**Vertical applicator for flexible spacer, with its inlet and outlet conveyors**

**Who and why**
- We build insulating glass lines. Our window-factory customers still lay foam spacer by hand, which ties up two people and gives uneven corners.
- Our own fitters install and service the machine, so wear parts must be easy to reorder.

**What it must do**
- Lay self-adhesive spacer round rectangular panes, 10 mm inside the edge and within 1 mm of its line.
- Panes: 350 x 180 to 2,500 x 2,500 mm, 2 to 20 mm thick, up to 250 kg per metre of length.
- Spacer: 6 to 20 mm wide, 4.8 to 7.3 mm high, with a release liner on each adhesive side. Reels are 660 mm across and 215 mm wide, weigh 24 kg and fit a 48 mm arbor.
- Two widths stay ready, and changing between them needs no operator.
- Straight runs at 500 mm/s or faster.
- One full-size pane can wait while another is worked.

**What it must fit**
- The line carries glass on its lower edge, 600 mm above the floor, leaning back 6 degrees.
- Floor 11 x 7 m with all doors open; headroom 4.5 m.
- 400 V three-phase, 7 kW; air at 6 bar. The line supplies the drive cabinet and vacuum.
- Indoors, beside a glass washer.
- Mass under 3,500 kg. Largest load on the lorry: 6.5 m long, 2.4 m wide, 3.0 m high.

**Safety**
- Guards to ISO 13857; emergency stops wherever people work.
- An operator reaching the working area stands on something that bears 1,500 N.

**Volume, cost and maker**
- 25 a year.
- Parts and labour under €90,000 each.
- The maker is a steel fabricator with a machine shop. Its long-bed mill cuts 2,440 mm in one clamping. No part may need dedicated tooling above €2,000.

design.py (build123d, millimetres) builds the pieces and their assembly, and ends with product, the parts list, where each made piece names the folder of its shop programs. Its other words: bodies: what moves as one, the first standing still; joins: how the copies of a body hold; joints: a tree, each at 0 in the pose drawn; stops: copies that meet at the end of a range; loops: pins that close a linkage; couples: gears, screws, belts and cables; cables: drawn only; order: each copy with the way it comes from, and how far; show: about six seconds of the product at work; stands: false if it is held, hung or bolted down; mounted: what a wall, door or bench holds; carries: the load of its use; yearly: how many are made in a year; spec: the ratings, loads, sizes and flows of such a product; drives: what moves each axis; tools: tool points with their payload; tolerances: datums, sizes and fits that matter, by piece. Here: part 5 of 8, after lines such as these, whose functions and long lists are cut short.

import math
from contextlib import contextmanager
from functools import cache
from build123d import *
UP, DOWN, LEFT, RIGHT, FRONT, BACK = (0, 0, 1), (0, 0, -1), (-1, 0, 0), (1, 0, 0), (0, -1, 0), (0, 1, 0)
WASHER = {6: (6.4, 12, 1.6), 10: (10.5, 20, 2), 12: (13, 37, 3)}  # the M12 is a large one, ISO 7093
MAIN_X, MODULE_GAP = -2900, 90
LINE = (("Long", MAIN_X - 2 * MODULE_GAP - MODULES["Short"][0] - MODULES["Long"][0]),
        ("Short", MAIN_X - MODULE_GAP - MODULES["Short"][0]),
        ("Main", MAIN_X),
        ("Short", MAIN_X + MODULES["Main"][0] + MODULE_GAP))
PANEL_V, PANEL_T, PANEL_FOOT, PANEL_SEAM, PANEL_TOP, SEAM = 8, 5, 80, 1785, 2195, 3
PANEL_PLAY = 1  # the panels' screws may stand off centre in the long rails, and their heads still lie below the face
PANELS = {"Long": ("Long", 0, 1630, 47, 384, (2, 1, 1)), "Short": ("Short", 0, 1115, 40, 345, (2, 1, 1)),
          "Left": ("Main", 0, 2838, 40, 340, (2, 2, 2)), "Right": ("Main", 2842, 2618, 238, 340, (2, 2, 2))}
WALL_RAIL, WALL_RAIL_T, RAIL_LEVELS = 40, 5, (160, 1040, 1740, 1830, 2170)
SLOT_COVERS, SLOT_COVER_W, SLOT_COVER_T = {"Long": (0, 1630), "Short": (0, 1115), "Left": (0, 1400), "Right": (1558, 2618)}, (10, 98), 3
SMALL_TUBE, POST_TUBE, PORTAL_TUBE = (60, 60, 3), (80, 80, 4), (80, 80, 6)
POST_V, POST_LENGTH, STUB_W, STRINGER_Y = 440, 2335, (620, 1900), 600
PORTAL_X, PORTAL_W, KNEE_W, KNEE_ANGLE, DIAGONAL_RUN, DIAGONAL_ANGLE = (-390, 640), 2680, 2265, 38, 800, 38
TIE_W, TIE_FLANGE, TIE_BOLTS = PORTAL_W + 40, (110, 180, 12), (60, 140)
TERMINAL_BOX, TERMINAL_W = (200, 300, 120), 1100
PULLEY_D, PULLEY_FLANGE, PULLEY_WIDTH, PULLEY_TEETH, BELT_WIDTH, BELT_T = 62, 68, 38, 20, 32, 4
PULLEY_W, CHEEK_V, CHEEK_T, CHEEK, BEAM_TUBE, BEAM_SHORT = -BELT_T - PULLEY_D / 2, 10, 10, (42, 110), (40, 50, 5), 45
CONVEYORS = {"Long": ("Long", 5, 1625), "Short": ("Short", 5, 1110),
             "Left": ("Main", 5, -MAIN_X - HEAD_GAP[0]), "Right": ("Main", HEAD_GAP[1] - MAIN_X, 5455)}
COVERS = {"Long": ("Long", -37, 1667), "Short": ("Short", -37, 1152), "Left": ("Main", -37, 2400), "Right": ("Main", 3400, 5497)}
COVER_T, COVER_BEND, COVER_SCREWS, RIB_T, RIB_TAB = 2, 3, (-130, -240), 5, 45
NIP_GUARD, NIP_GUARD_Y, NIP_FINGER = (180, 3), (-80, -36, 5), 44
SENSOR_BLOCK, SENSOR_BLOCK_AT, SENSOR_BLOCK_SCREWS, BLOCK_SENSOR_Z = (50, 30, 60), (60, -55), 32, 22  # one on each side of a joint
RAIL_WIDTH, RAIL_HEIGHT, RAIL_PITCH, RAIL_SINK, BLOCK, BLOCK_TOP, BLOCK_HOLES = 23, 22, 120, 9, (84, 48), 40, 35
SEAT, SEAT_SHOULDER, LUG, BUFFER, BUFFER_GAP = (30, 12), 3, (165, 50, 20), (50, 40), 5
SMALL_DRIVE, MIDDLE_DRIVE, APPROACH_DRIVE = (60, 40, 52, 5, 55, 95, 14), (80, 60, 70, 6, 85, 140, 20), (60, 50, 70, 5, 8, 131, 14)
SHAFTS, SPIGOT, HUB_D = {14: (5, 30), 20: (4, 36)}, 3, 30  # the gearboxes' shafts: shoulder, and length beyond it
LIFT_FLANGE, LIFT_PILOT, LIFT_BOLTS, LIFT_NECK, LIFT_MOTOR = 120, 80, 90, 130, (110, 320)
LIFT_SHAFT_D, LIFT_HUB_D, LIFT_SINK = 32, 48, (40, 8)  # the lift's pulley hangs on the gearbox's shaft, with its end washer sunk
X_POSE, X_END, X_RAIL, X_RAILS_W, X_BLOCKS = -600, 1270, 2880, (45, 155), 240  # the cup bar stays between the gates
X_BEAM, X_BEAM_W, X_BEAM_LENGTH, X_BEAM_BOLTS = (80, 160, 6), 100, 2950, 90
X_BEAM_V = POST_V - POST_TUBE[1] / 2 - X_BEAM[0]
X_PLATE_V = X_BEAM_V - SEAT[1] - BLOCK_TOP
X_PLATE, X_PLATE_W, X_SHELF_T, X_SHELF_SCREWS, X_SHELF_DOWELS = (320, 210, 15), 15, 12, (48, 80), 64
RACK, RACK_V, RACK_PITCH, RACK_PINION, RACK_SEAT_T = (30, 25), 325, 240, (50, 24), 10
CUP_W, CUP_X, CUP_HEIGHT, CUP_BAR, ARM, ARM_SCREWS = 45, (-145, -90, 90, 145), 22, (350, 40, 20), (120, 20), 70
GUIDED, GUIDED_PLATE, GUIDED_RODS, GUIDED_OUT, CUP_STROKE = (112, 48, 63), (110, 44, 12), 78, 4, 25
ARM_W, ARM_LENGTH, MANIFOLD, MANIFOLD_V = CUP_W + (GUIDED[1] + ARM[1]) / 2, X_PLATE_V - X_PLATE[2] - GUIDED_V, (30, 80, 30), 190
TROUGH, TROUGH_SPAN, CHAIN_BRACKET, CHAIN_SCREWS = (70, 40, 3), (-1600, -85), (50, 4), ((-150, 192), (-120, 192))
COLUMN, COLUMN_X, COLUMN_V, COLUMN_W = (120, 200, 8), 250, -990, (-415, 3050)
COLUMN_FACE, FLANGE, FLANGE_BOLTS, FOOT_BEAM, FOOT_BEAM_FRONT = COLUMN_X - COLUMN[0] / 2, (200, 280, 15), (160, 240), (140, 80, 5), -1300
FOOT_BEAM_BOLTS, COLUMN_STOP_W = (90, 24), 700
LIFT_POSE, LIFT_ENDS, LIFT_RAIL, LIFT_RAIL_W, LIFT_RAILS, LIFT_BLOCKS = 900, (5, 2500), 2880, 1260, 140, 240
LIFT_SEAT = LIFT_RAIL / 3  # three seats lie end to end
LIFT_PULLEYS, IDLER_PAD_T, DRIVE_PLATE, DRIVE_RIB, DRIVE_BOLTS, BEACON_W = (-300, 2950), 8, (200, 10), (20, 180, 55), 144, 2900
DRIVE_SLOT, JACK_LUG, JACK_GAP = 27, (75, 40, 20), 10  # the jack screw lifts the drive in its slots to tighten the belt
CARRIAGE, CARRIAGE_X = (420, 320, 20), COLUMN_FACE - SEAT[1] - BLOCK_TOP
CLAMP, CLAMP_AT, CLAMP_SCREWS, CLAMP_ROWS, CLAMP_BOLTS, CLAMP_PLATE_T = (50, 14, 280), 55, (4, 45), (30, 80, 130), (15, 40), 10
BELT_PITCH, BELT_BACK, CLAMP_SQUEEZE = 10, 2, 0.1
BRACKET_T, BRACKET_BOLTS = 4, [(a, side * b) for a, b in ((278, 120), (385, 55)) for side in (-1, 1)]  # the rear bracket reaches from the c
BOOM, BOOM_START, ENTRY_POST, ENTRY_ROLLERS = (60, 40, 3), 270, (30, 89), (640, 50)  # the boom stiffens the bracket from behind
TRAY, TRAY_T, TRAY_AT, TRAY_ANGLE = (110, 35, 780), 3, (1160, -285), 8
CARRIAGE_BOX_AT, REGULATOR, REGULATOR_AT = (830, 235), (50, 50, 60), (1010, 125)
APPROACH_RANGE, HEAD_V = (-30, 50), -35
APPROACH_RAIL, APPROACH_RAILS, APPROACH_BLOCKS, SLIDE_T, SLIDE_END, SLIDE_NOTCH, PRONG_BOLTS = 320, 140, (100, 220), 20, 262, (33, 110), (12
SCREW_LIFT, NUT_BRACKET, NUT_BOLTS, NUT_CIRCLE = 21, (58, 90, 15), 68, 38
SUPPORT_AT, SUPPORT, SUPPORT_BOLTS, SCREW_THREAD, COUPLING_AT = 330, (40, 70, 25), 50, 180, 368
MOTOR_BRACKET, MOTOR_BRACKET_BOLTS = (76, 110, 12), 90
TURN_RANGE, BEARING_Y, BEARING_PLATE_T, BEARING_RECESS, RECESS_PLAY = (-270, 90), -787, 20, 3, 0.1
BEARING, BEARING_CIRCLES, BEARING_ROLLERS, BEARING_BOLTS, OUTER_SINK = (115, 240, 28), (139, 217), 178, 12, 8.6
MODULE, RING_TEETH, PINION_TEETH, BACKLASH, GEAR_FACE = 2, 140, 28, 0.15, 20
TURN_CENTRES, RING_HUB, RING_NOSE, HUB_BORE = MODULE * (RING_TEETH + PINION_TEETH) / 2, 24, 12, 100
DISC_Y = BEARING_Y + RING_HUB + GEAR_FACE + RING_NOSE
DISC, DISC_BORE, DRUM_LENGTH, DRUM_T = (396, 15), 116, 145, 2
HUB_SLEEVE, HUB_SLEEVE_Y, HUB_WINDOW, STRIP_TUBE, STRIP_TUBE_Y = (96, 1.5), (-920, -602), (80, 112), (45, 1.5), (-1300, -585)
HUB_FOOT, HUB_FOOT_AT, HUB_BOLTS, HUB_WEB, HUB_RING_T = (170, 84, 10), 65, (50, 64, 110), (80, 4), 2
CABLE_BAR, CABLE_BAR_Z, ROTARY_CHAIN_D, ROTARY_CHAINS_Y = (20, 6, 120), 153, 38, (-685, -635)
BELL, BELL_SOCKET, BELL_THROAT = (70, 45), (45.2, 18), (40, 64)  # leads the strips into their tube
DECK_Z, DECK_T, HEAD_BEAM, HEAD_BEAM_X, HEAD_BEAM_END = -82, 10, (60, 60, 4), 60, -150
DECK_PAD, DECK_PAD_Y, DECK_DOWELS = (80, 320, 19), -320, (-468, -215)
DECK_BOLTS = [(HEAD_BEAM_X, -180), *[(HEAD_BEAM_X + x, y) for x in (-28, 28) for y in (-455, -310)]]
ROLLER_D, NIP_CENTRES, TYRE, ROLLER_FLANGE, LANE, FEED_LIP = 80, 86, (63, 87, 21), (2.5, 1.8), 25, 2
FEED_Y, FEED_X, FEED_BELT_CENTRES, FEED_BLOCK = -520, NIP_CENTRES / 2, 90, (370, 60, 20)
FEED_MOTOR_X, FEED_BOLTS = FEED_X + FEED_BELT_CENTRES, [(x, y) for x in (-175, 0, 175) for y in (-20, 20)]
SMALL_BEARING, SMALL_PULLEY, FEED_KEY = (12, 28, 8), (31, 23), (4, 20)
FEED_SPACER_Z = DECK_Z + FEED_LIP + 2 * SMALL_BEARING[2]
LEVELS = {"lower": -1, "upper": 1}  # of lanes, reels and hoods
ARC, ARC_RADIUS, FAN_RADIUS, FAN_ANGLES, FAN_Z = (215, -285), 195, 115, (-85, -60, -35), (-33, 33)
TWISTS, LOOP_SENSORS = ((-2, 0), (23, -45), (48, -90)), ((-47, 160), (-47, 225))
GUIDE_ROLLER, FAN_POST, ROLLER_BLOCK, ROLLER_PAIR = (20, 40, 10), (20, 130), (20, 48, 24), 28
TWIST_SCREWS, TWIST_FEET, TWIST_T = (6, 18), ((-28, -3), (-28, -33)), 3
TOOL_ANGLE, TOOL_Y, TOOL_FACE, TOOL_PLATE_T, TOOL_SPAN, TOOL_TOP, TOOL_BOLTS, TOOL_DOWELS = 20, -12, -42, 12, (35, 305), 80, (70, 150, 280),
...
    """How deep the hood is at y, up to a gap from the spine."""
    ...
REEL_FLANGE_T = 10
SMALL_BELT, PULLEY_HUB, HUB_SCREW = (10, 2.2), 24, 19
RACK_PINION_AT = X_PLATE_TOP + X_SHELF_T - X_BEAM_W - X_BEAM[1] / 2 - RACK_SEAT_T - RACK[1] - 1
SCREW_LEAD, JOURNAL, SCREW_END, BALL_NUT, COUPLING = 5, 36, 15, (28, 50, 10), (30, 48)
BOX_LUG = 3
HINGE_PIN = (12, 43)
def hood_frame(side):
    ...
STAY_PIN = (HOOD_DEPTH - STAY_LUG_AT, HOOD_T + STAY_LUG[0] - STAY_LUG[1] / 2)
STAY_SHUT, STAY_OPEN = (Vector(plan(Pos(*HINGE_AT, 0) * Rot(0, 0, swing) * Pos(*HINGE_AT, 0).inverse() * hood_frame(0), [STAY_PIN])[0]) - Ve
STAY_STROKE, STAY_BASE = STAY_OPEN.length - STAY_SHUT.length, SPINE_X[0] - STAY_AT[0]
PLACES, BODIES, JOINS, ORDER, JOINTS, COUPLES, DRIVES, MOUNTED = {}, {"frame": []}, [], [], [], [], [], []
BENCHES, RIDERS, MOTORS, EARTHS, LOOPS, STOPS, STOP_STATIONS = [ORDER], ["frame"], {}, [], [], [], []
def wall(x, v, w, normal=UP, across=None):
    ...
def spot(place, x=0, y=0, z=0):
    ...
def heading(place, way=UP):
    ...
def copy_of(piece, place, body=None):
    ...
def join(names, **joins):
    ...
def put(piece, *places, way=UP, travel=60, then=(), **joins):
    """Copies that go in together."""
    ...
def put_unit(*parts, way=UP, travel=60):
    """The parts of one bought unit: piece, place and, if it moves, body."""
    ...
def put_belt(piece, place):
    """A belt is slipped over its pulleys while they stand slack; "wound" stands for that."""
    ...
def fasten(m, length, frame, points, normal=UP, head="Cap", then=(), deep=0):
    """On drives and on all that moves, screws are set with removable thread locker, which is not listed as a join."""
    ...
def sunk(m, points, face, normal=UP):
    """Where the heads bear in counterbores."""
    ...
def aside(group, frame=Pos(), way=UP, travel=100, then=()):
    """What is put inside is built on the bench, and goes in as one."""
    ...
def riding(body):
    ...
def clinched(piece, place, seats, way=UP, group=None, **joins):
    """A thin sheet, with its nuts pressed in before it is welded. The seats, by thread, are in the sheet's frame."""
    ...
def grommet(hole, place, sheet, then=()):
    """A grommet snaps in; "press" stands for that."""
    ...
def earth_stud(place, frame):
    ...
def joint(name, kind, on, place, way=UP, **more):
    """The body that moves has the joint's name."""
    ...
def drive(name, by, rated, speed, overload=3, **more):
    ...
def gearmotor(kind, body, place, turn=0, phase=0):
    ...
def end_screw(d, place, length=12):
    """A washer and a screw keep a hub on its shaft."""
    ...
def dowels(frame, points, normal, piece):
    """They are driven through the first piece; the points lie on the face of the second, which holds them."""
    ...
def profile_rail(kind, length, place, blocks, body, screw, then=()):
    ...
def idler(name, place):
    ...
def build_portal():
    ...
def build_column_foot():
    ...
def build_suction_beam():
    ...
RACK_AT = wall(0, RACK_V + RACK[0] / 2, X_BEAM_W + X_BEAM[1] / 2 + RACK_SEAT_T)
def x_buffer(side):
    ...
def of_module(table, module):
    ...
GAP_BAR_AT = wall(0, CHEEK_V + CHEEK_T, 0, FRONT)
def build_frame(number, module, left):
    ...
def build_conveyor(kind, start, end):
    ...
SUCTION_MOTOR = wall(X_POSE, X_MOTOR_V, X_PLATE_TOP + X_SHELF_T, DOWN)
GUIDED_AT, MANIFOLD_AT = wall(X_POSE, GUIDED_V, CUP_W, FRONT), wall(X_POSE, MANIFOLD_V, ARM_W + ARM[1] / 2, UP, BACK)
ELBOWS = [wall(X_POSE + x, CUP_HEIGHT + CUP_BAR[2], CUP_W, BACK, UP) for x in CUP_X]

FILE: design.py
def build_suction_carriage():
    for w in X_RAILS_W:
        profile_rail("Suction", X_RAIL, wall(0, X_BEAM_V - SEAT[1], w, FRONT), [X_POSE + side * X_BLOCKS / 2 for side in (-1, 1)], "glass travel", 20, [(0, 0, 50), (4500, 0, 0)])
    rack = put("Rack", RACK_AT)
    fasten(6, 25, RACK_AT, sunk(6, [(x, 0) for x in row(X_RAIL, RACK_PITCH)], RACK[1]))
    for side in (-1, 1):
        put("Buffer", x_buffer(side), travel=30)
    plate, shelf, bar = wall(X_POSE, X_PLATE_V, 0, FRONT), wall(X_POSE, X_MOTOR_V, X_PLATE_TOP), wall(X_POSE, CUP_HEIGHT + CUP_BAR[2], CUP_W, FRONT)
    arm, pair = plate * Pos(0, ARM_W, X_PLATE[2]), [(side * ARM_SCREWS / 2, 0) for side in (-1, 1)]
    joint("glass travel", "slide", "frame", plate * Pos(0, X_BEAM_W, 0), RIGHT, range=[-X_END - X_POSE, X_END - X_POSE])
    joint("cups", "slide", "glass travel", GUIDED_AT, DOWN, range=[0, CUP_STROKE])
    joint("suction pinion", "hinge", "glass travel", SUCTION_MOTOR, DOWN)
    with riding("glass travel"):
        with aside("suction carriage", plate, travel=45, then=[(4500, 0, 0)]):
            carriage = put("Suction carriage", plate)
            put("Suction arm", arm)
            fasten(8, 30, arm, level(pair, -X_PLATE[2]), DOWN)
            drive("cups", put_unit(("Guided cylinder", GUIDED_AT), ("Guided cylinder slide", GUIDED_AT, "cups"), way=FRONT), 360, 200, 1)
            fasten(8, 30, arm, ARM_SPOTS, BACK)
            lugged_box("Vacuum manifold", MANIFOLD, MANIFOLD_AT, 16)
        fasten(6, 16, plate, sunk(6, block_bolts(X_BLOCK_SPOTS), X_PLATE[2]))
        put("Chain bracket", plate * Pos(0, 0, X_PLATE[2]), way=BACK, travel=100)
        fasten(6, 16, plate, level(CHAIN_SCREWS, X_PLATE[2] + CHAIN_BRACKET[1]))
        with aside("suction drive", shelf):
            put("Motor shelf", shelf)
            drive("glass travel", gearmotor("Suction", "suction pinion", SUCTION_MOTOR), 1090, 654)
            fasten(6, 25, shelf, level(motor_bolts(MIDDLE_DRIVE), 0), DOWN)
            with riding("suction pinion"):
                pinion = put("Rack pinion", SUCTION_MOTOR * Pos(0, 0, RACK_PINION_AT))
                end_screw(20, SUCTION_MOTOR * Pos(0, 0, RACK_PINION_AT + RACK_PINION[1]), 20)
        fasten(6, 25, shelf, level(X_SHELF_SPOTS, X_SHELF_T))
        dowels(shelf, level(X_SHELF_PINS, 0), UP, carriage)
    with riding("cups"):
        with aside("cup bar", bar, travel=20):
            put("Cup bar", bar)
            put("Suction cup", *[bar * Pos(x, 0, CUP_BAR[2]) for x in CUP_X], travel=30)
            put("Hose elbow", *ELBOWS, travel=30)
        fasten(8, 25, bar, sunk(8, pair, CUP_BAR[2]))
    COUPLES.append({"follows": "suction pinion", "drive": "glass travel", "ratio": 360 / (math.pi * RACK_PINION[0]), "between": [pinion, rack], "unit": True})


PANE_SENSORS = []


def build_skin(number, module, left):
    for kind, edge, *_ in of_module(PANELS, module):
        place, behind = (wall(left + edge, PANEL_V + v, 0, FRONT) for v in (0, SLOT_COVER_T))
        sensors = [behind * at((*p, 0), DOWN) for p in pane_sensors(kind)]
        PANE_SENSORS.extend(sensors)
        with aside(f"{kind.lower()} panel {number}", place):
            lower = put(f"{kind} lower panel", place)
            put(f"{kind} slot cover", behind, way=DOWN, travel=20)
            fasten(5, 8, place, level(slot_screws(kind), PANEL_T), head="Countersunk")
            put("Pane sensor", *sensors, travel=20)
        for upper, panel in ((False, lower), (True, put(f"{kind} upper panel", place))):
            fasten(5, 12, place, level(panel_screws(kind, upper), PANEL_T - PANEL_PLAY / 2), head="Countersunk")
            # The rollers clip in behind the panel
            put("Wall roller", *[place * Pos(*p, PANEL_T) for p in panel_rollers(kind, upper)], travel=30, press=panel)
            if kind == "Right":
                put(f"{'Upper' if upper else 'Lower'} glide strip", wall(0, PANEL_V - PANEL_T, 0, FRONT), glue=panel)
    for kind, edge, end in of_module(COVERS, module):
        place = Pos(left + edge, 0, 0)
        with aside(f"{kind.lower()} cover {number}", place, FRONT, 300):
            sheet = put(f"{kind} cover", place)
            if number in (1, len(LINE)):
                put("Cover end", at((left + (edge - COVER_T if number == 1 else end), 0, 0), RIGHT), way=DOWN if number == 1 else UP, weld=sheet)
            put("Rivet nut", *[place * Pos(p) for p in guard_nuts(kind)], travel=20, crimp=sheet)
        fasten(5, 8, place, cover_screws(kind), head="Button")


def lugged_box(piece, box, place, length):
    put(piece, place)
    fasten(6, length, place, level(lug_screws(box), BOX_LUG), head="Button")


def stop_station(place):
    STOP_STATIONS.append(place)
    lugged_box("Stop station", STOP_BOX, place, 10)


TERMINAL_AT = wall(PORTAL_X[0] - POST_TUBE[0] / 2, POST_V, TERMINAL_W, LEFT, FRONT)


def build_joint(place):
    put("Nip guard", place, way=FRONT)
    blocks = [place * Pos(x, SENSOR_BLOCK_AT[1], NIP_GUARD[1]) for x in both_sides(SENSOR_BLOCK_AT[0])]
    put("Sensor block", *blocks, way=FRONT)
    fasten(6, 80, place, level(NIP_GUARD_SPOTS, NIP_GUARD[1] + SENSOR_BLOCK[2]))
    put("Joint sensor", *[block * at(BLOCK_SENSOR, FRONT) for block in blocks], travel=30)


def build_wall():
    for number, (module, left) in enumerate(LINE, 1):
        build_frame(number, module, left)
    build_column_foot()
    build_portal()
    build_suction_beam()
    for module, left in LINE:
        for kind, start, end in of_module(CONVEYORS, module):
            build_conveyor(kind, left + start, left + end)
    put("Gap roller", *[GAP_BAR_AT * Pos(*p, CHEEK_T) for p in GAP_SPOTS], travel=20)
    build_suction_carriage()
    joints = [left - MODULE_GAP / 2 for _, left in LINE[1:]]
    for x in joints:
        place = wall(x, PANEL_V + WALL_RAIL + 2, 0, FRONT)
        put("Gap strip", place, way=DOWN, travel=20)
        fasten(5, 8, place, level(STRIP_SCREWS, 0), DOWN, "Button")
    lugged_box("Terminal box", TERMINAL_BOX, TERMINAL_AT, 10)
    for number, (module, left) in enumerate(LINE, 1):
        build_skin(number, module, left)
    for x in joints:
        build_joint(Pos(x, 0, NIP_GUARD_Z))


COLUMN_AT = wall(COLUMN_X, COLUMN_V, 0)
CARRIAGE_AT = wall(CARRIAGE_X, COLUMN_BACK, LIFT_POSE, LEFT, FRONT)
LIFT_DRIVE_AT = wall(COLUMN_FACE - DRIVE_RIB[2] - DRIVE_PLATE[1], COLUMN_V, LIFT_PULLEYS[1], RIGHT)
LIFT_MOTOR_AT = LIFT_DRIVE_AT * at((LIFT_NECK, 0, -LIFT_NECK / 2), LEFT, UP) * Rot(0, 0, 180)
LIFT_COLLAR = DRIVE_PLATE[1] + DRIVE_RIB[2] - IDLER_PAD_T - 1 - PULLEY_WIDTH
BEACON_AT = COLUMN_AT * at((0, -COLUMN[1] / 2, BEACON_W), FRONT)
RAIL_BRAKE = wall(COLUMN_FACE - SEAT[1], COLUMN_BACK - RAIL_BRAKE_AT[0], LIFT_POSE, LEFT, DOWN)


def lift_seat(side):
    return wall(COLUMN_FACE, COLUMN_V + side * LIFT_RAILS / 2, LIFT_RAIL_W, LEFT, UP)


def build_column():
    pad = wall(COLUMN_FACE, COLUMN_V, LIFT_PULLEYS[0], LEFT)
    reach, bolts = CARRIAGE[1] / 2 + BUFFER[1] + BUFFER_GAP, grid(DRIVE_BOLTS, DRIVE_BOLTS)
    buffers = [wall(CARRIAGE_X - CARRIAGE[2] / 2, COLUMN_V - (COLUMN[1] + LUG[1]) / 2, end + side * reach, (0, 0, -side)) for end, side in zip(LIFT_ENDS, (-1, 1))]
    jack = wall(COLUMN_FACE, COLUMN_V, LIFT_PULLEYS[1] - DRIVE_PLATE[0] / 2 - JACK_GAP - JACK_LUG[2], UP, LEFT)
    with aside("column", COLUMN_AT, FRONT, 300):
        column = put("Column", COLUMN_AT)
        put("Column flange", COLUMN_AT * Pos(0, 0, COLUMN_W[0] - FLANGE[2]), way=DOWN, weld=column)
        cap = put("Column cap", COLUMN_AT * Pos(0, 0, COLUMN_W[1]), weld=column)
        put("Lifting lug", COLUMN_AT * at((0, 6, COLUMN_W[1] + 6), FRONT), way=BACK, weld=cap)
        for w in row(LIFT_RAIL, LIFT_SEAT):
            put("Lift rail seat", *[lift_seat(side) * Pos(w, 0, 0) for side in (-1, 1)], weld=column)
        put("Idler pad", pad, weld=column)
        put("Drive rib", *[LIFT_DRIVE_AT * at((side * DRIVE_BOLTS / 2, 0, DRIVE_PLATE[1] + DRIVE_RIB[2]), DOWN) for side in (-1, 1)], weld=column)
        put("Jack lug", jack, way=RIGHT, weld=column)
        for place in buffers:
            put("Buffer lug", place * Pos(0, 0, -LUG[2]), weld=column)
        for place in buffers:
            put("Buffer", place)
        for side in (-1, 1):
            blocks = [LIFT_POSE - LIFT_RAIL_W + end * LIFT_BLOCKS / 2 for end in (-1, 1)]
            profile_rail("Lift", LIFT_RAIL, lift_seat(side) * Pos(0, 0, SEAT[1]), blocks, "lift", 20)
        wheel = idler("lift idler", pad * Pos(0, 0, IDLER_PAD_T))
        put("Beacon", BEACON_AT)
    fasten(12, 30, COLUMN_AT, level(grid(*FLANGE_BOLTS), COLUMN_W[0]))
    fasten(8, 20, wall(COLUMN_X, COLUMN_BACK, TIE_W, BACK), level(grid(*TIE_BOLTS), TIE_FLANGE[2]))
    stop_station(COLUMN_AT * at((COLUMN[0] / 2, 0, COLUMN_STOP_W), RIGHT))
    clamp_at = CARRIAGE_AT * at((CLAMP_AT, 0, 0), RIGHT, DOWN)
    # The belt's two ends are clamped on the bench, and the loop is hung over the idler; its teeth and the cut between its ends are left off
    with aside("lift belt", CARRIAGE_AT), riding("lift"):
        clamp = put("Belt clamp", clamp_at)
        with riding("frame"):
            belt = put_belt("Lift belt", LIFT_DRIVE_AT * Pos(0, 0, LIFT_COLLAR + (PULLEY_WIDTH - BELT_WIDTH) / 2) * Rot(0, 0, -90))
        put("Clamp plate", clamp_at * at((0, 0, CLAMP[1] + CLAMP_PLATE_T), DOWN), way=DOWN, travel=10, then=[(-100, 0, 0)])
        fasten(4, 20, clamp_at, level(CLAMP_GRID, CLAMP[1] + CLAMP_PLATE_T))
    with riding("lift"):
        put("Rail brake", RAIL_BRAKE)  # it holds the head if the belt breaks
        with aside("lift carriage", CARRIAGE_AT):
            put("Lift carriage", CARRIAGE_AT)
            for side in (-1, 1):
                place = CARRIAGE_AT * Pos(APPROACH_RAIL / 2, side * APPROACH_RAILS / 2, CARRIAGE[2])
                profile_rail("Approach", APPROACH_RAIL, place, [a - APPROACH_RAIL / 2 for a in APPROACH_BLOCKS], "approach", 25)
        fasten(6, 20, CARRIAGE_AT, sunk(6, block_bolts(LIFT_BLOCK_SPOTS + [RAIL_BRAKE_AT]), CARRIAGE[2]))
        fasten(6, 25, CARRIAGE_AT, sunk(6, CLAMP_SPOTS, CARRIAGE[2]))
    with aside("lift drive", LIFT_DRIVE_AT, DOWN):
        put("Drive plate", LIFT_DRIVE_AT)
        _, motor, shaft = put_unit(("Lift gearbox", LIFT_DRIVE_AT), ("Lift motor", LIFT_MOTOR_AT), ("Lift motor shaft", LIFT_DRIVE_AT, "lift pulley"), way=DOWN, travel=70)
        fasten(8, 25, LIFT_DRIVE_AT, level(grid(LIFT_BOLTS, LIFT_BOLTS), DRIVE_PLATE[1]))
        with riding("lift pulley"):
            pulley = put("Lift pulley", LIFT_DRIVE_AT * Pos(0, 0, LIFT_COLLAR))
            seat = LIFT_DRIVE_AT * Pos(0, 0, LIFT_COLLAR + PULLEY_WIDTH - LIFT_SINK[1])
            put("Washer M12", seat, travel=20)
            fasten(12, 30, seat, [(0, 0, WASHER[12][2])])
    put("Washer M10", *[LIFT_DRIVE_AT * at((*p, 0), DOWN) for p in bolts], travel=20)
    fasten(10, 30, LIFT_DRIVE_AT, level(bolts, -WASHER[10][2]), DOWN)
    put("Nut M10", jack * at((JACK_AT, 0, 0), DOWN), travel=20)
    fasten(10, 45, jack, [(JACK_AT, 0, JACK_LUG[2] + JACK_GAP - 45)], DOWN, "Hex")
    joint("lift", "slide", "frame", CARRIAGE_AT * Pos(COLUMN[1] / 2, 0, 0), BACK, range=[end - LIFT_POSE for end in LIFT_ENDS])
    joint("lift pulley", "hinge", "frame", LIFT_DRIVE_AT)
    drive("lift", (motor, shaft), 1900, 1000, 1.2, brake=True)  # the peak is what the belt's teeth bear
    COUPLES.append({"follows": "lift pulley", "drive": "lift", "ratio": 360 / (BELT_PITCH * PULLEY_TEETH), "between": [pulley, clamp], "belt": belt})
    COUPLES.append({"follows": "lift idler", "drive": "lift pulley", "between": [wheel, pulley], "belt": belt})


def on_screw(a):
    return CARRIAGE_AT * at((a, 0, CARRIAGE[2] + SCREW_LIFT), RIGHT, DOWN)


def rollers(piece, d, count, width, *seats, then=()):
    """Rollers run free on shoulder screws; they are listed with the body that carries them."""
    for k in range(count):
        put(piece, *[seat * Pos(0, 0, k * width + 0.2) for seat in seats], travel=20, then=then)
    put(f"Shoulder screw {d}x{count * width}", *seats, travel=count * width + 20, then=then)


APPROACH_MOTOR_AT = on_screw(CARRIAGE[0] + MOTOR_BRACKET[2]) * at((0, 0, 0), DOWN)


def build_approach():
    slide = CARRIAGE_AT * Pos(0, 0, CARRIAGE[2] + BLOCK_TOP)
    support, bracket = on_screw(SUPPORT_AT), on_screw(SLIDE_END)
    with aside("ball screw", CARRIAGE_AT), riding("approach"):
        put("Nut bracket", bracket)
        nut, screw = put_unit(("Ball nut", bracket * Pos(0, 0, NUT_BRACKET[2])), ("Ball screw", support, "ball screw"), travel=150)
        fasten(5, 20, bracket, level(ring(NUT_CIRCLE, 4, 45), NUT_BRACKET[2] + BALL_NUT[2]))
        put_unit(("Screw support", support, "lift"), ("Screw support ring", support, "ball screw"))
        put_unit(("Lock nut M12x1", support * Pos(0, 0, SUPPORT[2] + 1), "ball screw"))
    with riding("approach"):
        put("Approach slide", slide)
        fasten(6, 20, slide, sunk(6, block_bolts(APPROACH_BLOCK_SPOTS), SLIDE_T))
        fasten(6, 25, bracket, level(NUT_BRACKET_SPOTS, NUT_BRACKET[2]))
    with riding("lift"):
        fasten(6, 25, CARRIAGE_AT, sunk(6, SUPPORT_SPOTS, 0, DOWN), DOWN)
        coupling = put_unit(("Coupling", on_screw(COUPLING_AT), "ball screw"))
        with aside("approach drive", support):
            put("Motor bracket", on_screw(CARRIAGE[0]))
            motor = gearmotor("Approach", "ball screw", APPROACH_MOTOR_AT)
            for side in (-1, 1):
                fasten(5, 20, APPROACH_MOTOR_AT, [(x, y, -APPROACH_DRIVE[4]) for x, y in motor_bolts(APPROACH_DRIVE) if side * y > 0], DOWN, then=[(0, -100 * side, 0)])
        fasten(6, 25, on_screw(CARRIAGE[0]), level(MOTOR_BRACKET_SPOTS, MOTOR_BRACKET[2]))
    join(coupling, clamp=[screw, motor[1]])
    joint("approach", "slide", "lift", slide * Pos(sum(APPROACH_BLOCKS) / 2, 0, 0), LEFT, range=list(APPROACH_RANGE))
    joint("ball screw", "hinge", "lift", support)
    drive("approach", motor, 1430, 250, brake=True)
    COUPLES.append({"follows": "ball screw", "drive": "approach", "ratio": 360 / SCREW_LEAD, "between": [screw, nut], "unit": True})


ARCH_AT = wall(ROLLERS_X + LINK_BOSS, ARCH_V, 0, RIGHT)
LINKS = [f"link {k + 1}" for k in range(ARCH_LINKS)]
LINK_PLACES = [ARCH_AT * Pos(*pin, 0) * Rot(0, 0, turn) for pin, turn in zip(arch_pins(), link_headings()[1:])]  # the last is the moving end's
FIXED_END, MOVING_END = ARCH_AT * Pos(*arch_pins()[0], 0) * Rot(0, 0, 90), LINK_PLACES[-1]


def chain_seat(end, way):
    return end * at((0, LINK[1] / 2, LINK[2] / 2), BACK, (way, 0, 0))


def chain_end(piece, end, way):
    put(piece, end, way=FRONT)
    fasten(6, 16, chain_seat(end, way), level(CHAIN_END_SPOTS, -CHAIN_END_FLOOR[1]), DOWN)


def build_rear_bracket():
    behind = CARRIAGE_AT * Pos(0, 0, -BRACKET_T)
    with riding("lift"):
        with aside("rear bracket", CARRIAGE_AT, DOWN, 300):
            plate = put("Rear bracket", behind)
            boom = put("Boom", behind * Pos(BOOM_START, 0, -BOOM[1] / 2), way=DOWN, weld=plate)
            put("Chain seat", chain_seat(MOVING_END, 1), way=DOWN, weld=[plate, boom])
            put("Cable tray", CARRIAGE_AT * Pos(*TRAY_AT, 0) * Rot(0, 0, TRAY_ANGLE) * at((0, 0, 0), LEFT, UP), way=RIGHT, weld=plate)
        fasten(8, 20, behind, level(BRACKET_BOLTS, 0), DOWN)
        put("Entry post", *[CARRIAGE_AT * Pos(*p, 0) for p in ENTRY_SPOTS])
        fasten(10, 16, behind, level(ENTRY_SPOTS, 0), DOWN)
        rollers("Arch roller", ARCH_ROLLER[2], 2, ARCH_ROLLER[1], *[CARRIAGE_AT * Pos(*p, ENTRY_POST[1]) for p in ENTRY_SPOTS])
        lugged_box("Junction box", JUNCTION_BOX, CARRIAGE_AT * CARRIAGE_BOX, 16)
        lugged_box("Filter regulator", REGULATOR, CARRIAGE_AT * REGULATOR_PLACE, 16)
        put("Nut M6", *[behind * at((*p, 0), DOWN) for p in fitting_screws()], travel=20)
        chain_end("Chain moving end", MOVING_END, 1)


HEAD = wall(0, HEAD_V, LIFT_POSE)
TURN_MOTOR_AT = HEAD * at((-TURN_CENTRES, BEARING_Y - BEARING_RECESS, 0), BACK)

def build_turn():
    plate, rear, hub = (HEAD * at((0, y, 0), way) for y, way in ((BEARING_Y - BEARING_RECESS + BEARING_PLATE_T, FRONT), (BEARING_Y, FRONT), (BEARING_Y, BACK)))
    phase = 180 / PINION_TEETH
    with riding("approach"):
        with aside("turning unit", HEAD, BACK):
            put("Bearing plate", plate)
            put_unit(("Turn bearing outer ring", rear), ("Turn bearing inner ring", rear, "turn"))
            fasten(8, 35, rear, level(ring(BEARING_CIRCLES[1], BEARING_BOLTS), BEARING[2] - OUTER_SINK))
            drive("turn", gearmotor("Turn", "turn pinion", TURN_MOTOR_AT, 0, phase), 110, 360, brake=True)
            fasten(6, 25, plate, sunk(6, motor_bolts(MIDDLE_DRIVE, -TURN_CENTRES), 0, DOWN), DOWN)
        fasten(8, 30, plate, sunk(8, PRONG_SPOTS, 0, DOWN), DOWN)
    with riding("turn pinion"):
        pinion = put("Turn pinion", TURN_MOTOR_AT * Pos(0, 0, BEARING_RECESS + RING_HUB) * Rot(0, 0, phase))
        end_screw(20, TURN_MOTOR_AT * Pos(0, 0, BEARING_RECESS + RING_TOP), 20)
    with riding("turn"):
        gear, place = put("Ring gear", hub), HEAD * at((0, DISC_Y, 0), BACK)
        with aside("drum", HEAD, BACK, 40):
            disc_plate = put("Head disc", place)
            put("Drum", place, way=DOWN, travel=160, weld=disc_plate)
            beam = put("Head beam", HEAD * Pos(HEAD_BEAM_X, 0, DECK_Z - DECK_T - DECK_PAD[2] - HEAD_BEAM[1] / 2), way=BACK, travel=160, weld=disc_plate)
            put("Cable bar", HEAD * at((0, DISC_Y + DISC[1], CABLE_BAR_Z), BACK), travel=160, weld=disc_plate)
            pad = put("Deck pad", HEAD * Pos(HEAD_BEAM_X, DECK_PAD_Y, DECK_Z - DECK_T), weld=beam)
        fasten(8, 90, place, level(ring(BEARING_CIRCLES[0], BEARING_BOLTS), DISC[1]))
    with riding("approach"):
        foot = CARRIAGE_AT * Pos(0, 0, CARRIAGE[2] + BLOCK_TOP + SLIDE_T)
        with aside("hub sleeve", HEAD, FRONT, 330, [(0, 0, 400)]):
            plate = put("Hub foot", foot)
            web = put("Hub web", HEAD * at((0, HUB_SLEEVE_Y[0] - 5, -HUB_WEB[1] / 2), UP, FRONT), way=FRONT, weld=plate)
            inner = put("Strip tube", HEAD * at((0, STRIP_TUBE_Y[0], 0), BACK), way=LEFT, weld=web)
            outer = put("Hub sleeve", HEAD * at((0, HUB_SLEEVE_Y[0], 0), BACK), travel=350, weld=plate)
            put("Hub ring", HEAD * at((0, HUB_SLEEVE_Y[1], 0), BACK), weld=[inner, outer])
        fasten(6, 25, foot, level(HUB_SPOTS, HUB_FOOT[2]), then=[(0, 400, 0)], deep=HUB_SLEEVE[0] - 20)
        put("Bell mouth", HEAD * at((0, STRIP_TUBE_Y[0] + BELL_SOCKET[1], 0), FRONT), travel=30, glue=inner)
    joint("turn", "hinge", "approach", rear, range=list(TURN_RANGE))
    joint("turn pinion", "hinge", "approach", TURN_MOTOR_AT, DOWN)
    COUPLES.append({"follows": "turn pinion", "drive": "turn", "ratio": -RING_TEETH / PINION_TEETH, "between": [pinion, gear]})
    return pad


def build_feed_shaft(lane, side, feed_block):
    name, axis, inner = f"{lane} feed", HEAD * Pos(side * FEED_X, FEED_Y, 0), []
    joint(name, "hinge", "turn", axis * Pos(0, 0, FEED_SPACER_Z))
    for k in range(2):
        place = axis * Pos(0, 0, FEED_COLLAR[1] + k * SMALL_BEARING[2])
        rings = put_unit(("Feed bearing outer ring", place), ("Feed bearing inner ring", place, name), travel=30)
        join(rings[:1], press=feed_block)
        inner.append(rings[1])
    with riding(name):
        shaft = put(f"{lane.capitalize()} feed shaft", axis, way=DOWN, travel=120, press=inner)
        put("Feed spacer", axis * Pos(0, 0, FEED_SPACER_Z), travel=100)
        for height in LEVELS.values():
            foot = (height - 1) * LANE / 2
            if height == side:
                put("Feed key", axis * at((KEY_SEAT, 0, side * LANE / 2), RIGHT, UP), travel=10, press=shaft)
                put("Feed roller", axis * Pos(0, 0, foot))
            else:  # It runs free on the shaft, and is listed with it
                with aside(f"{lane} backing roller", axis):
                    wheel = put("Backing roller", axis * Pos(0, 0, foot + 0.1))
                    put("Tyre", axis * Pos(0, 0, foot + 0.1 + TYRE_GROOVE[1]), travel=30, press=wheel)
        end_screw(12, axis * Pos(0, 0, FEED_TOP))


def build_first_feed():
    block = HEAD * Pos(0, FEED_Y, DECK_Z)
    feed_block = put("Feed block", block)
    for lane, side in LEVELS.items():
        build_feed_shaft(lane, side, feed_block)
        place = block * at((side * FEED_MOTOR_X, 0, FEED_BLOCK[2]), DOWN)
        drive(f"{lane} feed", gearmotor("Feed", f"{lane} feed motor", place, 90 * side), 3, 1800)
        joint(f"{lane} feed motor", "hinge", "turn", place, DOWN)
        fasten(5, 25, block, sunk(5, motor_bolts(SMALL_DRIVE, side * FEED_MOTOR_X), 0, DOWN), DOWN)
    put("Deck", HEAD * Pos(0, 0, DECK_Z - DECK_T), way=DOWN)
    fasten(6, 25, HEAD, level(DECK_FEED, DECK_Z - DECK_T), DOWN)
    for lane, side in LEVELS.items():
        motor, shaft = (HEAD * at((side * x, FEED_Y, FEED_COLLAR[0]), DOWN) for x in (FEED_MOTOR_X, FEED_X))
        with riding(f"{lane} feed motor"):
            pulleys = [put("Motor pulley", motor)]
            end_screw(14, motor * Pos(0, 0, SMALL_BELT[0] + 5))
        with riding(f"{lane} feed"):
            pulleys.append(put("Feed pulley", shaft * Rot(0, 0, 90)))
            fasten(4, 6, shaft, [(0, PULLEY_HUB / 2, HUB_SCREW)], BACK, "Set")
        belt = put_belt("Feed belt", HEAD * at((side * FEED_X, FEED_Y, FEED_COLLAR[0] - 2.5), DOWN, (side, 0, 0)))
        COUPLES.append({"follows": f"{lane} feed motor", "drive": f"{lane} feed", "between": pulleys, "belt": belt})


TOOL_PLATE_AT = HEAD * TOOLS * at((0, TOOL_FACE, 0), FRONT)
RODS_OUT = {"Tool": ROD_OUT, "Selector": SELECTOR_Y[0] - TOOL_FACE + TOOL_PLATE_T}
NIP_TABLE = HEAD * TOOLS * at((NIP_TABLE_AT[0], STAND_Y, NIP_TABLE_AT[1] + TABLE_STROKE / 2), BACK, UP)
NOSE_TABLE = HEAD * at((NOSE_AT[0], NOSE_AT[1] - TABLE_STROKE / 2, DECK_Z), UP, BACK)


def behind_tools(point):
    return TOOL_PLATE_AT * at((*point, TOOL_PLATE_T), DOWN, LEFT)


def cylinder_place(name):
    """The selector's ports look down, away from the slide table."""
    return behind_tools(CYLINDER_SPOTS[name][1]) * Rot(0, 0, 180 * (name == "selector"))


def slide_table(name, place, end, way=UP):
    """Its table stands at one end of the stroke."""
    drive(name, put_unit(("Slide table body", place), ("Slide table", place * Pos(end * TABLE_STROKE / 2, 0, 0), name), way=way), 135, 200, 1)
    joint(name, "slide", "turn", place * Pos(0, 0, TABLE_BODY), RIGHT, range=sorted([0, -end * TABLE_STROKE]))


def metering(name, body, k):
    place, roller = behind_tools(METER_SPOTS[k]), behind_tools(METER_SPOTS[k]) * Pos(0, 0, SHAFTS[14][0])
    drive(name, gearmotor("Metering", name, place, 90 - 90 * k), 3, 1800)
    fasten(5, 16, TOOL_PLATE_AT, sunk(5, motor_bolts(SMALL_DRIVE, *METER_SPOTS[k]), 0, DOWN), DOWN)
    joint(name, "hinge", body, place)
    return roller


def build_selector():
    tools, lid = HEAD * TOOLS, HEAD * TOOLS * Pos(0, 0, SELECTOR_Z[1])
    with riding("selector"), aside("selector", tools, BACK):
        selector = put("Selector", tools)
        put("Selector pin", tools * at((PIN_SPOT[0], SELECTOR_Y[0] + SELECTOR_PIN[1] - 0.5, PIN_SPOT[1]), FRONT), travel=40, press=selector)
        put("Peel pin", *[lid * Pos(*p, -PEEL_PIN[1]) for p in PEEL_SPOTS], travel=20, press=selector)
        put("Selector lid", lid)
        fasten(5, 25, lid, level(SELECTOR_LID_BOLTS, SELECTOR_LID_T))
        put("Strip plunger", *[lid * Pos(*p, SELECTOR_LID_T) for p in PLUNGER_SPOTS], travel=30)


def build_nose():
    nose = HEAD * Pos(0, 0, NOSE_Z)
    slide_table("press", NOSE_TABLE, 1)
    fasten(5, 20, HEAD, level(DECK_NOSE, DECK_Z - DECK_T), DOWN)
    with riding("press"):
        put("Nose bracket", nose)
        fasten(5, 25, nose, sunk(5, NOSE_BOLTS, NOSE_T))
        for piece, p in zip(("Press roller", "Trailing roller"), PRESS_ROLLERS):
            place = nose * Pos(*p, PRESS_ROLLER_Z)
            with aside(piece.lower(), place, travel=20):  # it runs free, and is listed with the body that carries it
                roller = put(piece, place)
                for end in (at((0, 0, 0), DOWN), Pos(0, 0, PRESS_ROLLER_LENGTH)):
                    put("Roller bush", place * end, travel=20, press=roller)
            put(f"Shoulder screw {GUIDE_ROLLER[2]}x{GUIDE_ROLLER[1]}", nose * Pos(*p, NOSE_T), travel=GUIDE_ROLLER[1] + 20)


def build_guide_drive():
    name, tools, place = "strip guide", HEAD * TOOLS, behind_tools(ACTUATOR_AT)
    drive(name, put_unit(("Guide actuator", place), ("Guide actuator rod", place, name), way=DOWN, travel=45), 60, 20, 1)
    fasten(5, 16, TOOL_PLATE_AT, sunk(5, ACTUATOR_BOLTS, 0, DOWN), DOWN)
    joint(name, "slide", "turn", place, range=list(ACTUATOR_RANGE))
    with riding(name), aside("guide arm", tools, BACK):
        arm = put("Guide arm", tools)
        put("Guide pin", tools * at((GUIDE_PIN_SPOT[0], STRIP_GUIDE_BACK + GUIDE_ARM[0] - 3, GUIDE_PIN_SPOT[1]), FRONT), travel=30, press=arm)


def build_tools():
    plate, tools, stand = TOOL_PLATE_AT, HEAD * TOOLS, HEAD * TOOLS * at((0, STAND_Y, 0), FRONT)
    with aside("tools", tools, BACK, 150):
        holder = put("Tool plate", plate)
        for name, (kind, point) in CYLINDER_SPOTS.items():
            place, (*_, bore, stroke) = cylinder_place(name), CYLINDERS[kind]
            drive(name, put_unit((f"{kind} cylinder", place), (f"{kind} cylinder rod", place, name), way=DOWN, travel=30), round(0.15 * math.pi * bore ** 2), 200, 1)
            fasten(5, 16, plate, sunk(5, cylinder_bolts(kind, point), 0, DOWN), DOWN)
            joint(name, "slide", "turn", place, range=[0, stroke])
        build_guide_drive()
        lower = metering("lower metering", "turn", 0)
        put_unit(("Knife", behind_tools(KNIFE_AT) * Pos(0, 0, ROD_OUT), "knife"))
        put_unit(("Punch", behind_tools(PUNCH_AT) * Pos(0, 0, ROD_OUT) * Rot(0, 0, 90), "punch"))
        die = put("Die", tools, way=BACK)
        fasten(5, 20, plate, level(DIE_BOLTS, TOOL_PLATE_T))
        dowels(plate, level(DIE_DOWELS, 0), UP, die)
        with riding("strip guide"):
            put("Strip guide", tools, way=LEFT, travel=125)
            fasten(5, 40, tools, level(GUIDE_ARM_SPOTS, GUIDE_LEVELS[2] + GUIDE_ARM[1]))
        put("Edge bracket", tools, way=FRONT, travel=20)
        fasten(5, 12, plate, level(EDGE_BRACKET_SPOTS, TOOL_PLATE_T + EDGE_BRACKET[3]))
        put("Sensor", tools * EDGE_SENSOR, travel=30)
    fasten(6, 20, HEAD, level(DECK_TOOLS, DECK_Z - DECK_T), DOWN)
    dowels(HEAD, level(DECK_PINS, DECK_Z), DOWN, holder)
    with aside("nip stand", tools, travel=200):
        put("Nip stand", stand)
        slide_table("nip", NIP_TABLE, -1)
        fasten(5, 20, stand, level(STAND_BOLTS, TOOL_PLATE_T))
    fasten(6, 20, HEAD, level(DECK_STAND, DECK_Z - DECK_T), DOWN)
    with riding("nip"):
        with aside("upper metering", tools):
            put("Metering carrier", plate)
            upper = metering("upper metering", "nip", 1)
        fasten(5, 16, plate, sunk(5, NIP_BOLTS, 0, DOWN), DOWN)
    with riding("lower metering"):
        put("Metering roller", lower)
        end_screw(14, lower * Pos(0, 0, METER_HUB))
    with riding("upper metering"):
        with aside("upper roller", upper):
            put("Tyre", upper * Pos(0, 0, (sum(METER_TREAD) - TYRE[2]) / 2), glue=put("Metering rim", upper))
        end_screw(14, upper * Pos(0, 0, METER_HUB))
    build_selector()
    build_nose()


def twist_block(angle, twist):
    return HEAD * twist_place(angle) * Rot(twist, 0, 0) * Pos(0, 0, -GUIDE_ROLLER[1] / 2)


def build_guides():
    for angle in FAN_ANGLES:
        place = HEAD * on_arc(angle, FAN_RADIUS)
        put("Fan post", place * Pos(0, 0, DECK_Z))
        fasten(8, 25, place, [(0, 0, DECK_Z - DECK_T)], DOWN)
        rollers("Guide roller", GUIDE_ROLLER[2], 3, GUIDE_ROLLER[1], *[place * at((FAN_POST[0] / 2, 0, z), RIGHT) for z in FAN_Z])
    for angle, twist in TWISTS:
        place = HEAD * twist_place(angle)
        put("Twist bracket", place)
        fasten(5, 12, place, level(TWIST_FEET, DECK_Z + TWIST_T))
        put("Roller block", twist_block(angle, twist), way=RIGHT, travel=20)
        fasten(5, 16, place, twist_screws(twist), LEFT)
        rollers("Guide roller", GUIDE_ROLLER[2], 1, GUIDE_ROLLER[1], *[twist_block(angle, twist) * Pos(0, side * ROLLER_PAIR / 2, 0) for side in (-1, 1)])
    put("Sensor", *[HEAD * at((*p, DECK_Z - DECK_T), DOWN) for p in DECK_SENSORS], travel=30)


CONTROL_BOX_AT, VALVES_PLACE = HEAD * Pos(*BOX_AT, DECK_Z), HEAD * at((*VALVES_AT, DECK_Z - DECK_T), DOWN)


def build_control_box():
    place = CONTROL_BOX_AT
    with aside("control box", HEAD):
        box = put("Control box", place)
        put("Standoff", *[place * Pos(*p, 0) for p in grid(*BOARD_HOLES)], way=DOWN, press=box)
        put("Clinch nut M4", *[place * at((*p, BOX[2] - BOX_T), DOWN) for p in LID_SPOTS], travel=10, press=box)
        put("Cable gland", *[place * at(p, BACK) for p in GLANDS])
        put("Gland nut", *[place * at((x, y - BOX_T, z), FRONT) for x, y, z in GLANDS], travel=20)
    fasten(5, 12, place, level(BOX_SPOTS, BOX_T))
    put("Head board", place * Pos(0, 0, STANDOFF[1]), travel=100)
    fasten(3, 8, place, level(grid(*BOARD_HOLES), STANDOFF[1] + BOARD[2]))
    put("Control box lid", place, travel=100)
    fasten(4, 8, place, level(LID_SPOTS, BOX[2] + BOX_T), head="Button")


def build_head(pad):
    with riding("turn"):
        with aside("head", HEAD, travel=120, then=[(-1200, 0, 0)]):
            build_first_feed()
            put("Valve island", VALVES_PLACE)
            fasten(6, 20, HEAD, level(DECK_VALVES, DECK_Z))
            build_tools()
            build_guides()
        fasten(6, 25, HEAD, level(DECK_BOLTS, DECK_Z))
        dowels(HEAD, [(HEAD_BEAM_X, y, DECK_Z - DECK_T) for y in DECK_DOWELS], UP, pad)
        build_control_box()


JUNCTION_AT = at((ARCH_POST_AT[0] - COLUMN[0] / 2, ARCH_POST_AT[1], JUNCTION_Z), LEFT, FRONT)


def build_chain():
    """Each link's cheeks are sprung open over the pins of the one before."""
    for name, before, place, bend in zip(LINKS, ["frame", *LINKS], LINK_PLACES, link_bends()):
        link = copy_of("Chain link", place, name)
        BENCHES[-1].append({"put": [link], "in_place": "opened"})
        joint(name, "hinge", before, place * Pos(0, 0, LINK[2] / 2), DOWN, range=[round(end - bend, 2) for end in LINK_BENDS], limp=True)
    LOOPS.append({"between": [LINKS[-1], "lift"], "at": spot(MOVING_END, z=LINK[2] / 2), "axis": heading(MOVING_END)})
    for name, place in zip(LINKS[:-1], LINK_PLACES):
        from_above = [(0, 0, 2 * ARCH_ROLLER[1]), (-4 * LINK[0], 0, 0)] if name in LINKS[-3:] else []  # the last ones lie inside the fence
        with riding(name):
            rollers("Arch roller", ARCH_ROLLER[2], 2, ARCH_ROLLER[1], place * at((LINK[0], 0, -LINK_BOSS), DOWN), then=from_above)


def build_arch():
    foot, bracket_at = Pos(*ARCH_POST_AT, 0), at((ARCH_BRACKET_X, 0, 0), RIGHT)
    with aside("arch post"):
        MOUNTED.append(put("Column flange", foot))
        post = put("Arch post", foot, weld=MOUNTED[-1])
        put("Column cap", foot * Pos(0, 0, ARCH_POST_TOP), weld=post)
        earth_stud(foot * at((FLANGE_BOLTS[0] / 2, 0, FLANGE[2]), UP, RIGHT), MOUNTED[-1])
    with aside("arch bracket", bracket_at, travel=300):
        put("Chain seat", chain_seat(FIXED_END, -1), weld=put("Arch bracket", bracket_at))
        chain_end("Chain fixed end", FIXED_END, -1)
    fasten(8, 20, bracket_at, level(ARCH_BOLTS, ARCH_BRACKET_T))
    put("Lead in post", bracket_at * at((*LEAD_IN, 0), DOWN))
    fasten(10, 30, bracket_at, [(*LEAD_IN, ARCH_BRACKET_T)])
    rollers("Arch roller", ARCH_ROLLER[2], 2, ARCH_ROLLER[1], at((ROLLERS_X, *LEAD_IN), LEFT))
    lugged_box("Junction box", JUNCTION_BOX, JUNCTION_AT, 16)
    build_chain()


GUIDE_STAND = Pos(*GUIDE_TUBES_AT[:2], 0) * Rot(0, 0, GUIDE_HEADING)
GUIDE_SLANT = GUIDE_STAND * at((0, 0, GUIDE_TUBES_AT[2]), FRONT) * Rot(0, 0, GUIDE_SLOPE)  # x runs up the tubes, z toward the fence
GUIDE_TUBES = [GUIDE_SLANT * at((GUIDE_TUBE_SPAN[0], side * GUIDE_TUBE_GAP / 2, 0), RIGHT) for side in (1, -1)]


def build_guide_tubes():
    behind = GUIDE_TUBE[0] / 2 + GUIDE_PLATE[2]
    place = GUIDE_STAND * Pos(0, behind + SMALL_TUBE[0] / 2, 0)
    with aside("guide tubes", travel=20):
        MOUNTED.append(put("Fence foot", place))
        post = put("Guide post", place * Pos(0, 0, FENCE_FOOT[1]), weld=MOUNTED[-1])
        plate = put("Guide plate", GUIDE_SLANT * Pos(0, 0, -behind), weld=post)
        tubes = put("Guide tube", *GUIDE_TUBES, way=BACK, weld=plate)
        for name, start in zip(tubes, GUIDE_TUBES):
            for mouth in (at((0, 0, 0), DOWN), Pos(0, 0, GUIDE_TUBE_SPAN[1] - GUIDE_TUBE_SPAN[0])):
                put("Tube bush", start * mouth, travel=20, press=name)
    put("Tube plug", place * Pos(0, 0, GUIDE_POST_TOP), travel=20, press=post)


def spine_plate(x, y=0, z=0):
    return at((x, y, z), RIGHT)


def spun(places, angle):
    return [place * Rot(0, 0, angle) for place in places]


def hood_hinges(side):
    return [hood_frame(side) * Pos(HOOD_DEPTH, -HINGE_REACH, side * z) for z in HINGE_Z]


STATION_AT = at((STATION_PLATE_AT[0], SPINE[2][0], STATION_PLATE_AT[1]), FRONT)


def reel_motor(side):
    return at((REEL_MOTOR_X, REEL_Y, SPLIT_Z + side * REEL_OFFSET), LEFT)


def window_seat(z):
    return Pos(*WINDOW_ROLLER, z + STRIP_LEVEL - ARCH_ROLLER[1] / 2)


SPINE_BACK = at((0, SPINE[0][0], 0), FRONT)
DUCT_SEAT = at((ROLLERS_X, STRIP_Y + STRIP_RADIUS, DUCT_AT[1] - STRIP_RADIUS), LEFT, BACK)


def build_spine():
    inside = SPINE_X[0] + SPINE_WALL
    with aside("spine"):
        reel_wall = clinched("Reel wall", spine_plate(SPINE_X[0]), {5: [Pos(*p, SPINE_WALL) for p in SPINE_SCREW_SPOTS]})
        for side in LEVELS.values():
            z = SPLIT_Z + side * REEL_OFFSET
            put("Reel pad", spine_plate(inside, REEL_Y, z), weld=reel_wall)
            put("Roller lug", window_seat(z) * Rot(0, 0, -90) * Pos(0, 0, -ROLLER_LUG[2]), way=BACK, weld=reel_wall)
            put("Sag plate", spine_plate(SPINE_X[0] - SAG_T, SAG_Y, z), way=DOWN, weld=reel_wall)
            put("Latch keeper", hood_frame(side) * Pos(0, 0, side * LATCH_AT[1] - 20), way=LEFT, weld=reel_wall)
            middle = SPLIT_Z + side * (SPLIT_GAP + sum(HINGE_Z)) / 2
            strip = put("Hinge strip", spine_plate(SPINE_X[0] - HINGE_STRIP[2], HINGE_AT[1] + 6 - HINGE_STRIP[0] / 2, middle), way=DOWN, weld=reel_wall)
            put("Hinge pin half", *spun(hood_hinges(side), HOOD_ANGLE), way=LEFT, weld=strip)
        shell = put("Spine shell", spine_plate(inside), weld=reel_wall)
        floor = put("Spine floor", Pos(inside, 0, SPINE[5][1]), way=DOWN, weld=[reel_wall, shell])
        back = put("Spine back", SPINE_BACK, way=DOWN, weld=[reel_wall, shell, floor])
        put("Roller lug", DUCT_SEAT * Pos(0, 0, -ROLLER_LUG[2]), way=LEFT, weld=back)
        seats = {m: [at((*p, 0), DOWN) for p in spots] for m, spots in ((5, SERVICE_SPOTS), (6, SPINE_STOP_SPOTS))}
        service_wall = clinched("Service wall", spine_plate(SPINE_X[1] - SPINE_WALL), seats, weld=[shell, floor, back])
        put("Door ledge", spine_plate(SPINE_X[1], SERVICE_AT[0], SERVICE_AT[1] - SERVICE_OPENING[1] / 2 - SERVICE_LAP - SERVICE_LEDGE[1] / 2), weld=service_wall)
        MOUNTED.extend(put("Spine skid", Pos(SPINE_X[0], y, 0), way=DOWN, weld=sheet) for y, sheet in zip(SKIDS_Y, (shell, floor)))
        earth_stud(at((SPINE_X[1] + 20, SKIDS_Y[1], SKID[2]), UP, BACK), MOUNTED[-1])
        put("Strip duct", at((DUCT_AT[0], SPINE[0][0], DUCT_AT[1]), BACK), weld=back)
        clinched("Station plate", STATION_AT, {6: [at((*p, STATION_PLATE[2] - SPINE_WALL), DOWN) for p in STATION_SCREWS]}, weld=shell)
    grommet(14, STATION_AT * at((0, 0, -SPINE_T), DOWN), shell, [(0, -400, -700), (1000, 0, 0)])
    grommet(50, at((SPINE_GLAND[0], SPINE[0][0], SPINE_GLAND[1]), BACK), back)
    for x, y in STATIONS:
        lugged_box("Button station", STATION, STATION_AT * Pos(x, y, STATION_PLATE[2]), 10)
    for name, side in LEVELS.items():
        reel, place, z = f"{name} reel", reel_motor(side), SPLIT_Z + side * REEL_OFFSET
        drive(reel, gearmotor("Reel", reel, place), 35, 360, 2)
        joint(reel, "hinge", "frame", place)
        fasten(5, 16, place, level(ring(REEL_FLANGE[1], 8), -REEL_FLANGE_T), DOWN)
        put("Arch roller", window_seat(z) * Pos(0, 0, 0.2), way=LEFT)
        put(f"Shoulder screw {ARCH_ROLLER[2]}x{ARCH_ROLLER[1]}", window_seat(z), travel=ARCH_ROLLER[1] + 20)
        corner = spot(hood_frame(side), hood_edge(0))[1:]
        put("Hood seal", at((SPINE_X[0] - HOOD_SEAL[1] * (side > 0), *corner), (side, 0, 0)), way=(0, 0, -side), glue=reel_wall)
        put("Sensor", *[spine_plate(SPINE_X[0], SAG_Y + y, z + dz) for y, dz in SAG_SENSORS], travel=30)
        rollers("Arch roller", ARCH_ROLLER[2], 1, ARCH_ROLLER[1], *[at((SPINE_X[0] - SAG_T, SAG_Y + y, z + dz), LEFT) for y, dz in SAG_ROLLERS])
        with riding(reel):
            arbor = place * Pos(0, 0, REEL_OUTPUT[3])
            put("Reel arbor", arbor)
            fasten(6, 40, arbor, level(ARBOR_BOLTS, ARBOR_FACE), head="Countersunk")
            put("Spacer reel", arbor * Pos(0, 0, ARBOR_FACE), travel=230)
            put("Reel clamp", arbor * Pos(0, 0, ARBOR_FACE + REEL[1]))
            put("Star knob", arbor * Pos(0, 0, ARBOR_FACE + REEL[1] + 6))
    put("Hood switch", *[spine_plate(inside, *p) for p in HOOD_SWITCH_SPOTS], travel=30)
    door = [(0, 0, 400), (0, -200, 0), (1000, 0, 0)]  # they go in by the service opening
    put("Entry post", *[SPINE_BACK * Pos(*p, SPINE_T) for p in RISER_ROLLERS], then=door)
    fasten(10, 16, SPINE_BACK, level(RISER_ROLLERS, 0), DOWN)
    rollers("Arch roller", ARCH_ROLLER[2], 1, ARCH_ROLLER[1], *[SPINE_BACK * Pos(*p, SPINE_T + ENTRY_POST[1]) for p in RISER_ROLLERS], then=door)
    rollers("Arch roller", ARCH_ROLLER[2], 2, ARCH_ROLLER[1], DUCT_SEAT, then=[(-450, 0, 0), (0, 400, 0), (0, 0, -1000)])
    fasten(5, 8, spine_plate(SPINE_X[0]), level(SPINE_SCREW_SPOTS, 0), DOWN, "Button")
    stop_station(spine_plate(SPINE_X[1], *SPINE_STOP_AT))

def build_service_door():
    place = spine_plate(SPINE_X[1])
    with aside("service door", place):
        door = put("Service door", place)
        put("Door handle", *[place * at((SERVICE_AT[0] + y, SERVICE_HANDLES[1], SPINE_T), UP, BACK) for y in both_sides(SERVICE_HANDLES[0] / 2)], weld=door)
    fasten(5, 8, place, level(SERVICE_SPOTS, SPINE_T), head="Button")


def build_hood(name, side):
    hood, latch, frame, up = f"{name} hood", f"{name} latch", hood_frame(side), side > 0
    latch_at, middle = frame * at((0, LATCH_AT[0], side * LATCH_AT[1]), LEFT, FRONT), side * sum(WINDOW_Z) / 2
    eye, anchor = frame * at((*STAY_PIN, side * STAY_Z), (0, 0, side), FRONT), Pos(*STAY_AT, stay_screws(side)[0][1])
    along = anchor * at((0, 0, 0), UP, STAY_SHUT)
    x, y, z = spot(frame, hood_edge(0, SEAL_GAP + STIFFENER_SETBACK + HOOD_STIFFENER[1]))
    stiffener = at((x if up else x + HOOD_STIFFENER[1], y, z), (side, 0, 0))
    with aside(hood, frame, travel=HINGE_PIN[1] + 2, then=[Vector(-800, 0, 0).rotate(Axis.Z, HOOD_ANGLE)]), riding(hood):
        shell = put(f"{name.capitalize()} hood shell", frame)
        outside = frame * (at((0, 0, 0), RIGHT) if up else at((HOOD_T, 0, 0), LEFT))
        nuts = [at((HOOD_SCREWS_X, z, HOOD_T if up else 0), UP if up else DOWN) for z in HOOD_SCREWS]
        face = clinched("Hood face", outside, {5: nuts}, DOWN if up else UP, f"{hood} face", weld=shell)
        shelf = put("Hood shelf", frame * Pos(0, 0, 0 if up else -HOOD_T), way=RIGHT, weld=[shell, face])
        back = put("Hood back", frame * (at((0, HOOD[0][0], 0), FRONT) if up else at((0, HOOD[0][0] - HOOD_T, 0), BACK)), way=RIGHT, weld=[shell, face, shelf])
        put("Stay lug", eye, weld=[shell, shelf])
        put("Hood stiffener", stiffener, way=(-sin(HOOD_ANGLE), 0, side * cos(HOOD_ANGLE)), weld=[shell, shelf, back])
        put("Hinge socket half", *spun(hood_hinges(side), 90), way=LEFT, weld=shell)
        fasten(5, 8, frame, [(0, HOOD_SCREWS_X, side * z) for z in HOOD_SCREWS], LEFT, "Button")
        _, *stay = put_unit(("Stay bracket", anchor, "frame"), ("Stay tube", along, f"{name} stay"), ("Stay rod", along, f"{name} stay rod"), way=RIGHT)
        put(f"Shoulder screw {STAY_SCREW[0]}x{STAY_SCREW[1]}", eye * Pos(0, 0, STAY_EYE - STAY_SCREW[1]))
        put("Side window", frame * at((HOOD_T, sum(SIDE_WINDOW) / 2, middle), RIGHT), glue=face)
        put("End window", frame * at((sum(END_WINDOW) / 2, HOOD_T, middle), BACK), glue=shell)
        put_unit(("Latch housing", latch_at), ("Latch handle", latch_at, latch))
        put("Latch nut", latch_at * at((0, 0, -HOOD_T), DOWN), travel=50)
        with riding(latch):
            put("Latch tongue", latch_at * Pos(0, 0, -LATCH_REACH - 3), way=DOWN, travel=20)
            fasten(6, 16, latch_at, [(0, 0, -LATCH_REACH - 3)], DOWN)
    fasten(6, 10, spine_plate(SPINE_X[0]), level(stay_screws(side), SPINE_WALL), head="Button")
    joint(hood, "hinge", "frame", hood_hinges(side)[0], range=[0, HOOD_SWING], after={latch: 90}, holds_by=stay)
    joint(f"{name} stay", "hinge", "frame", anchor)
    joint(f"{name} stay rod", "slide", f"{name} stay", along, RIGHT, range=[-2, round(STAY_STROKE, 2)])
    LOOPS.append({"between": [f"{name} stay rod", hood], "at": spot(eye, z=STAY_EYE / 2), "axis": list(UP)})
    STOPS.append({"joint": hood, "at": HOOD_SWING, "between": stay})
    joint(latch, "hinge", hood, latch_at, range=[0, 90], holds_by="hand")


GATE_SWITCHES = []


def facing(frame, side, offset, t, x=0, z=0):
    """The place of a sheet that stands to one side of a panel's middle."""
    return frame * at((x, side * offset + (t if side > 0 else 0), z), FRONT)
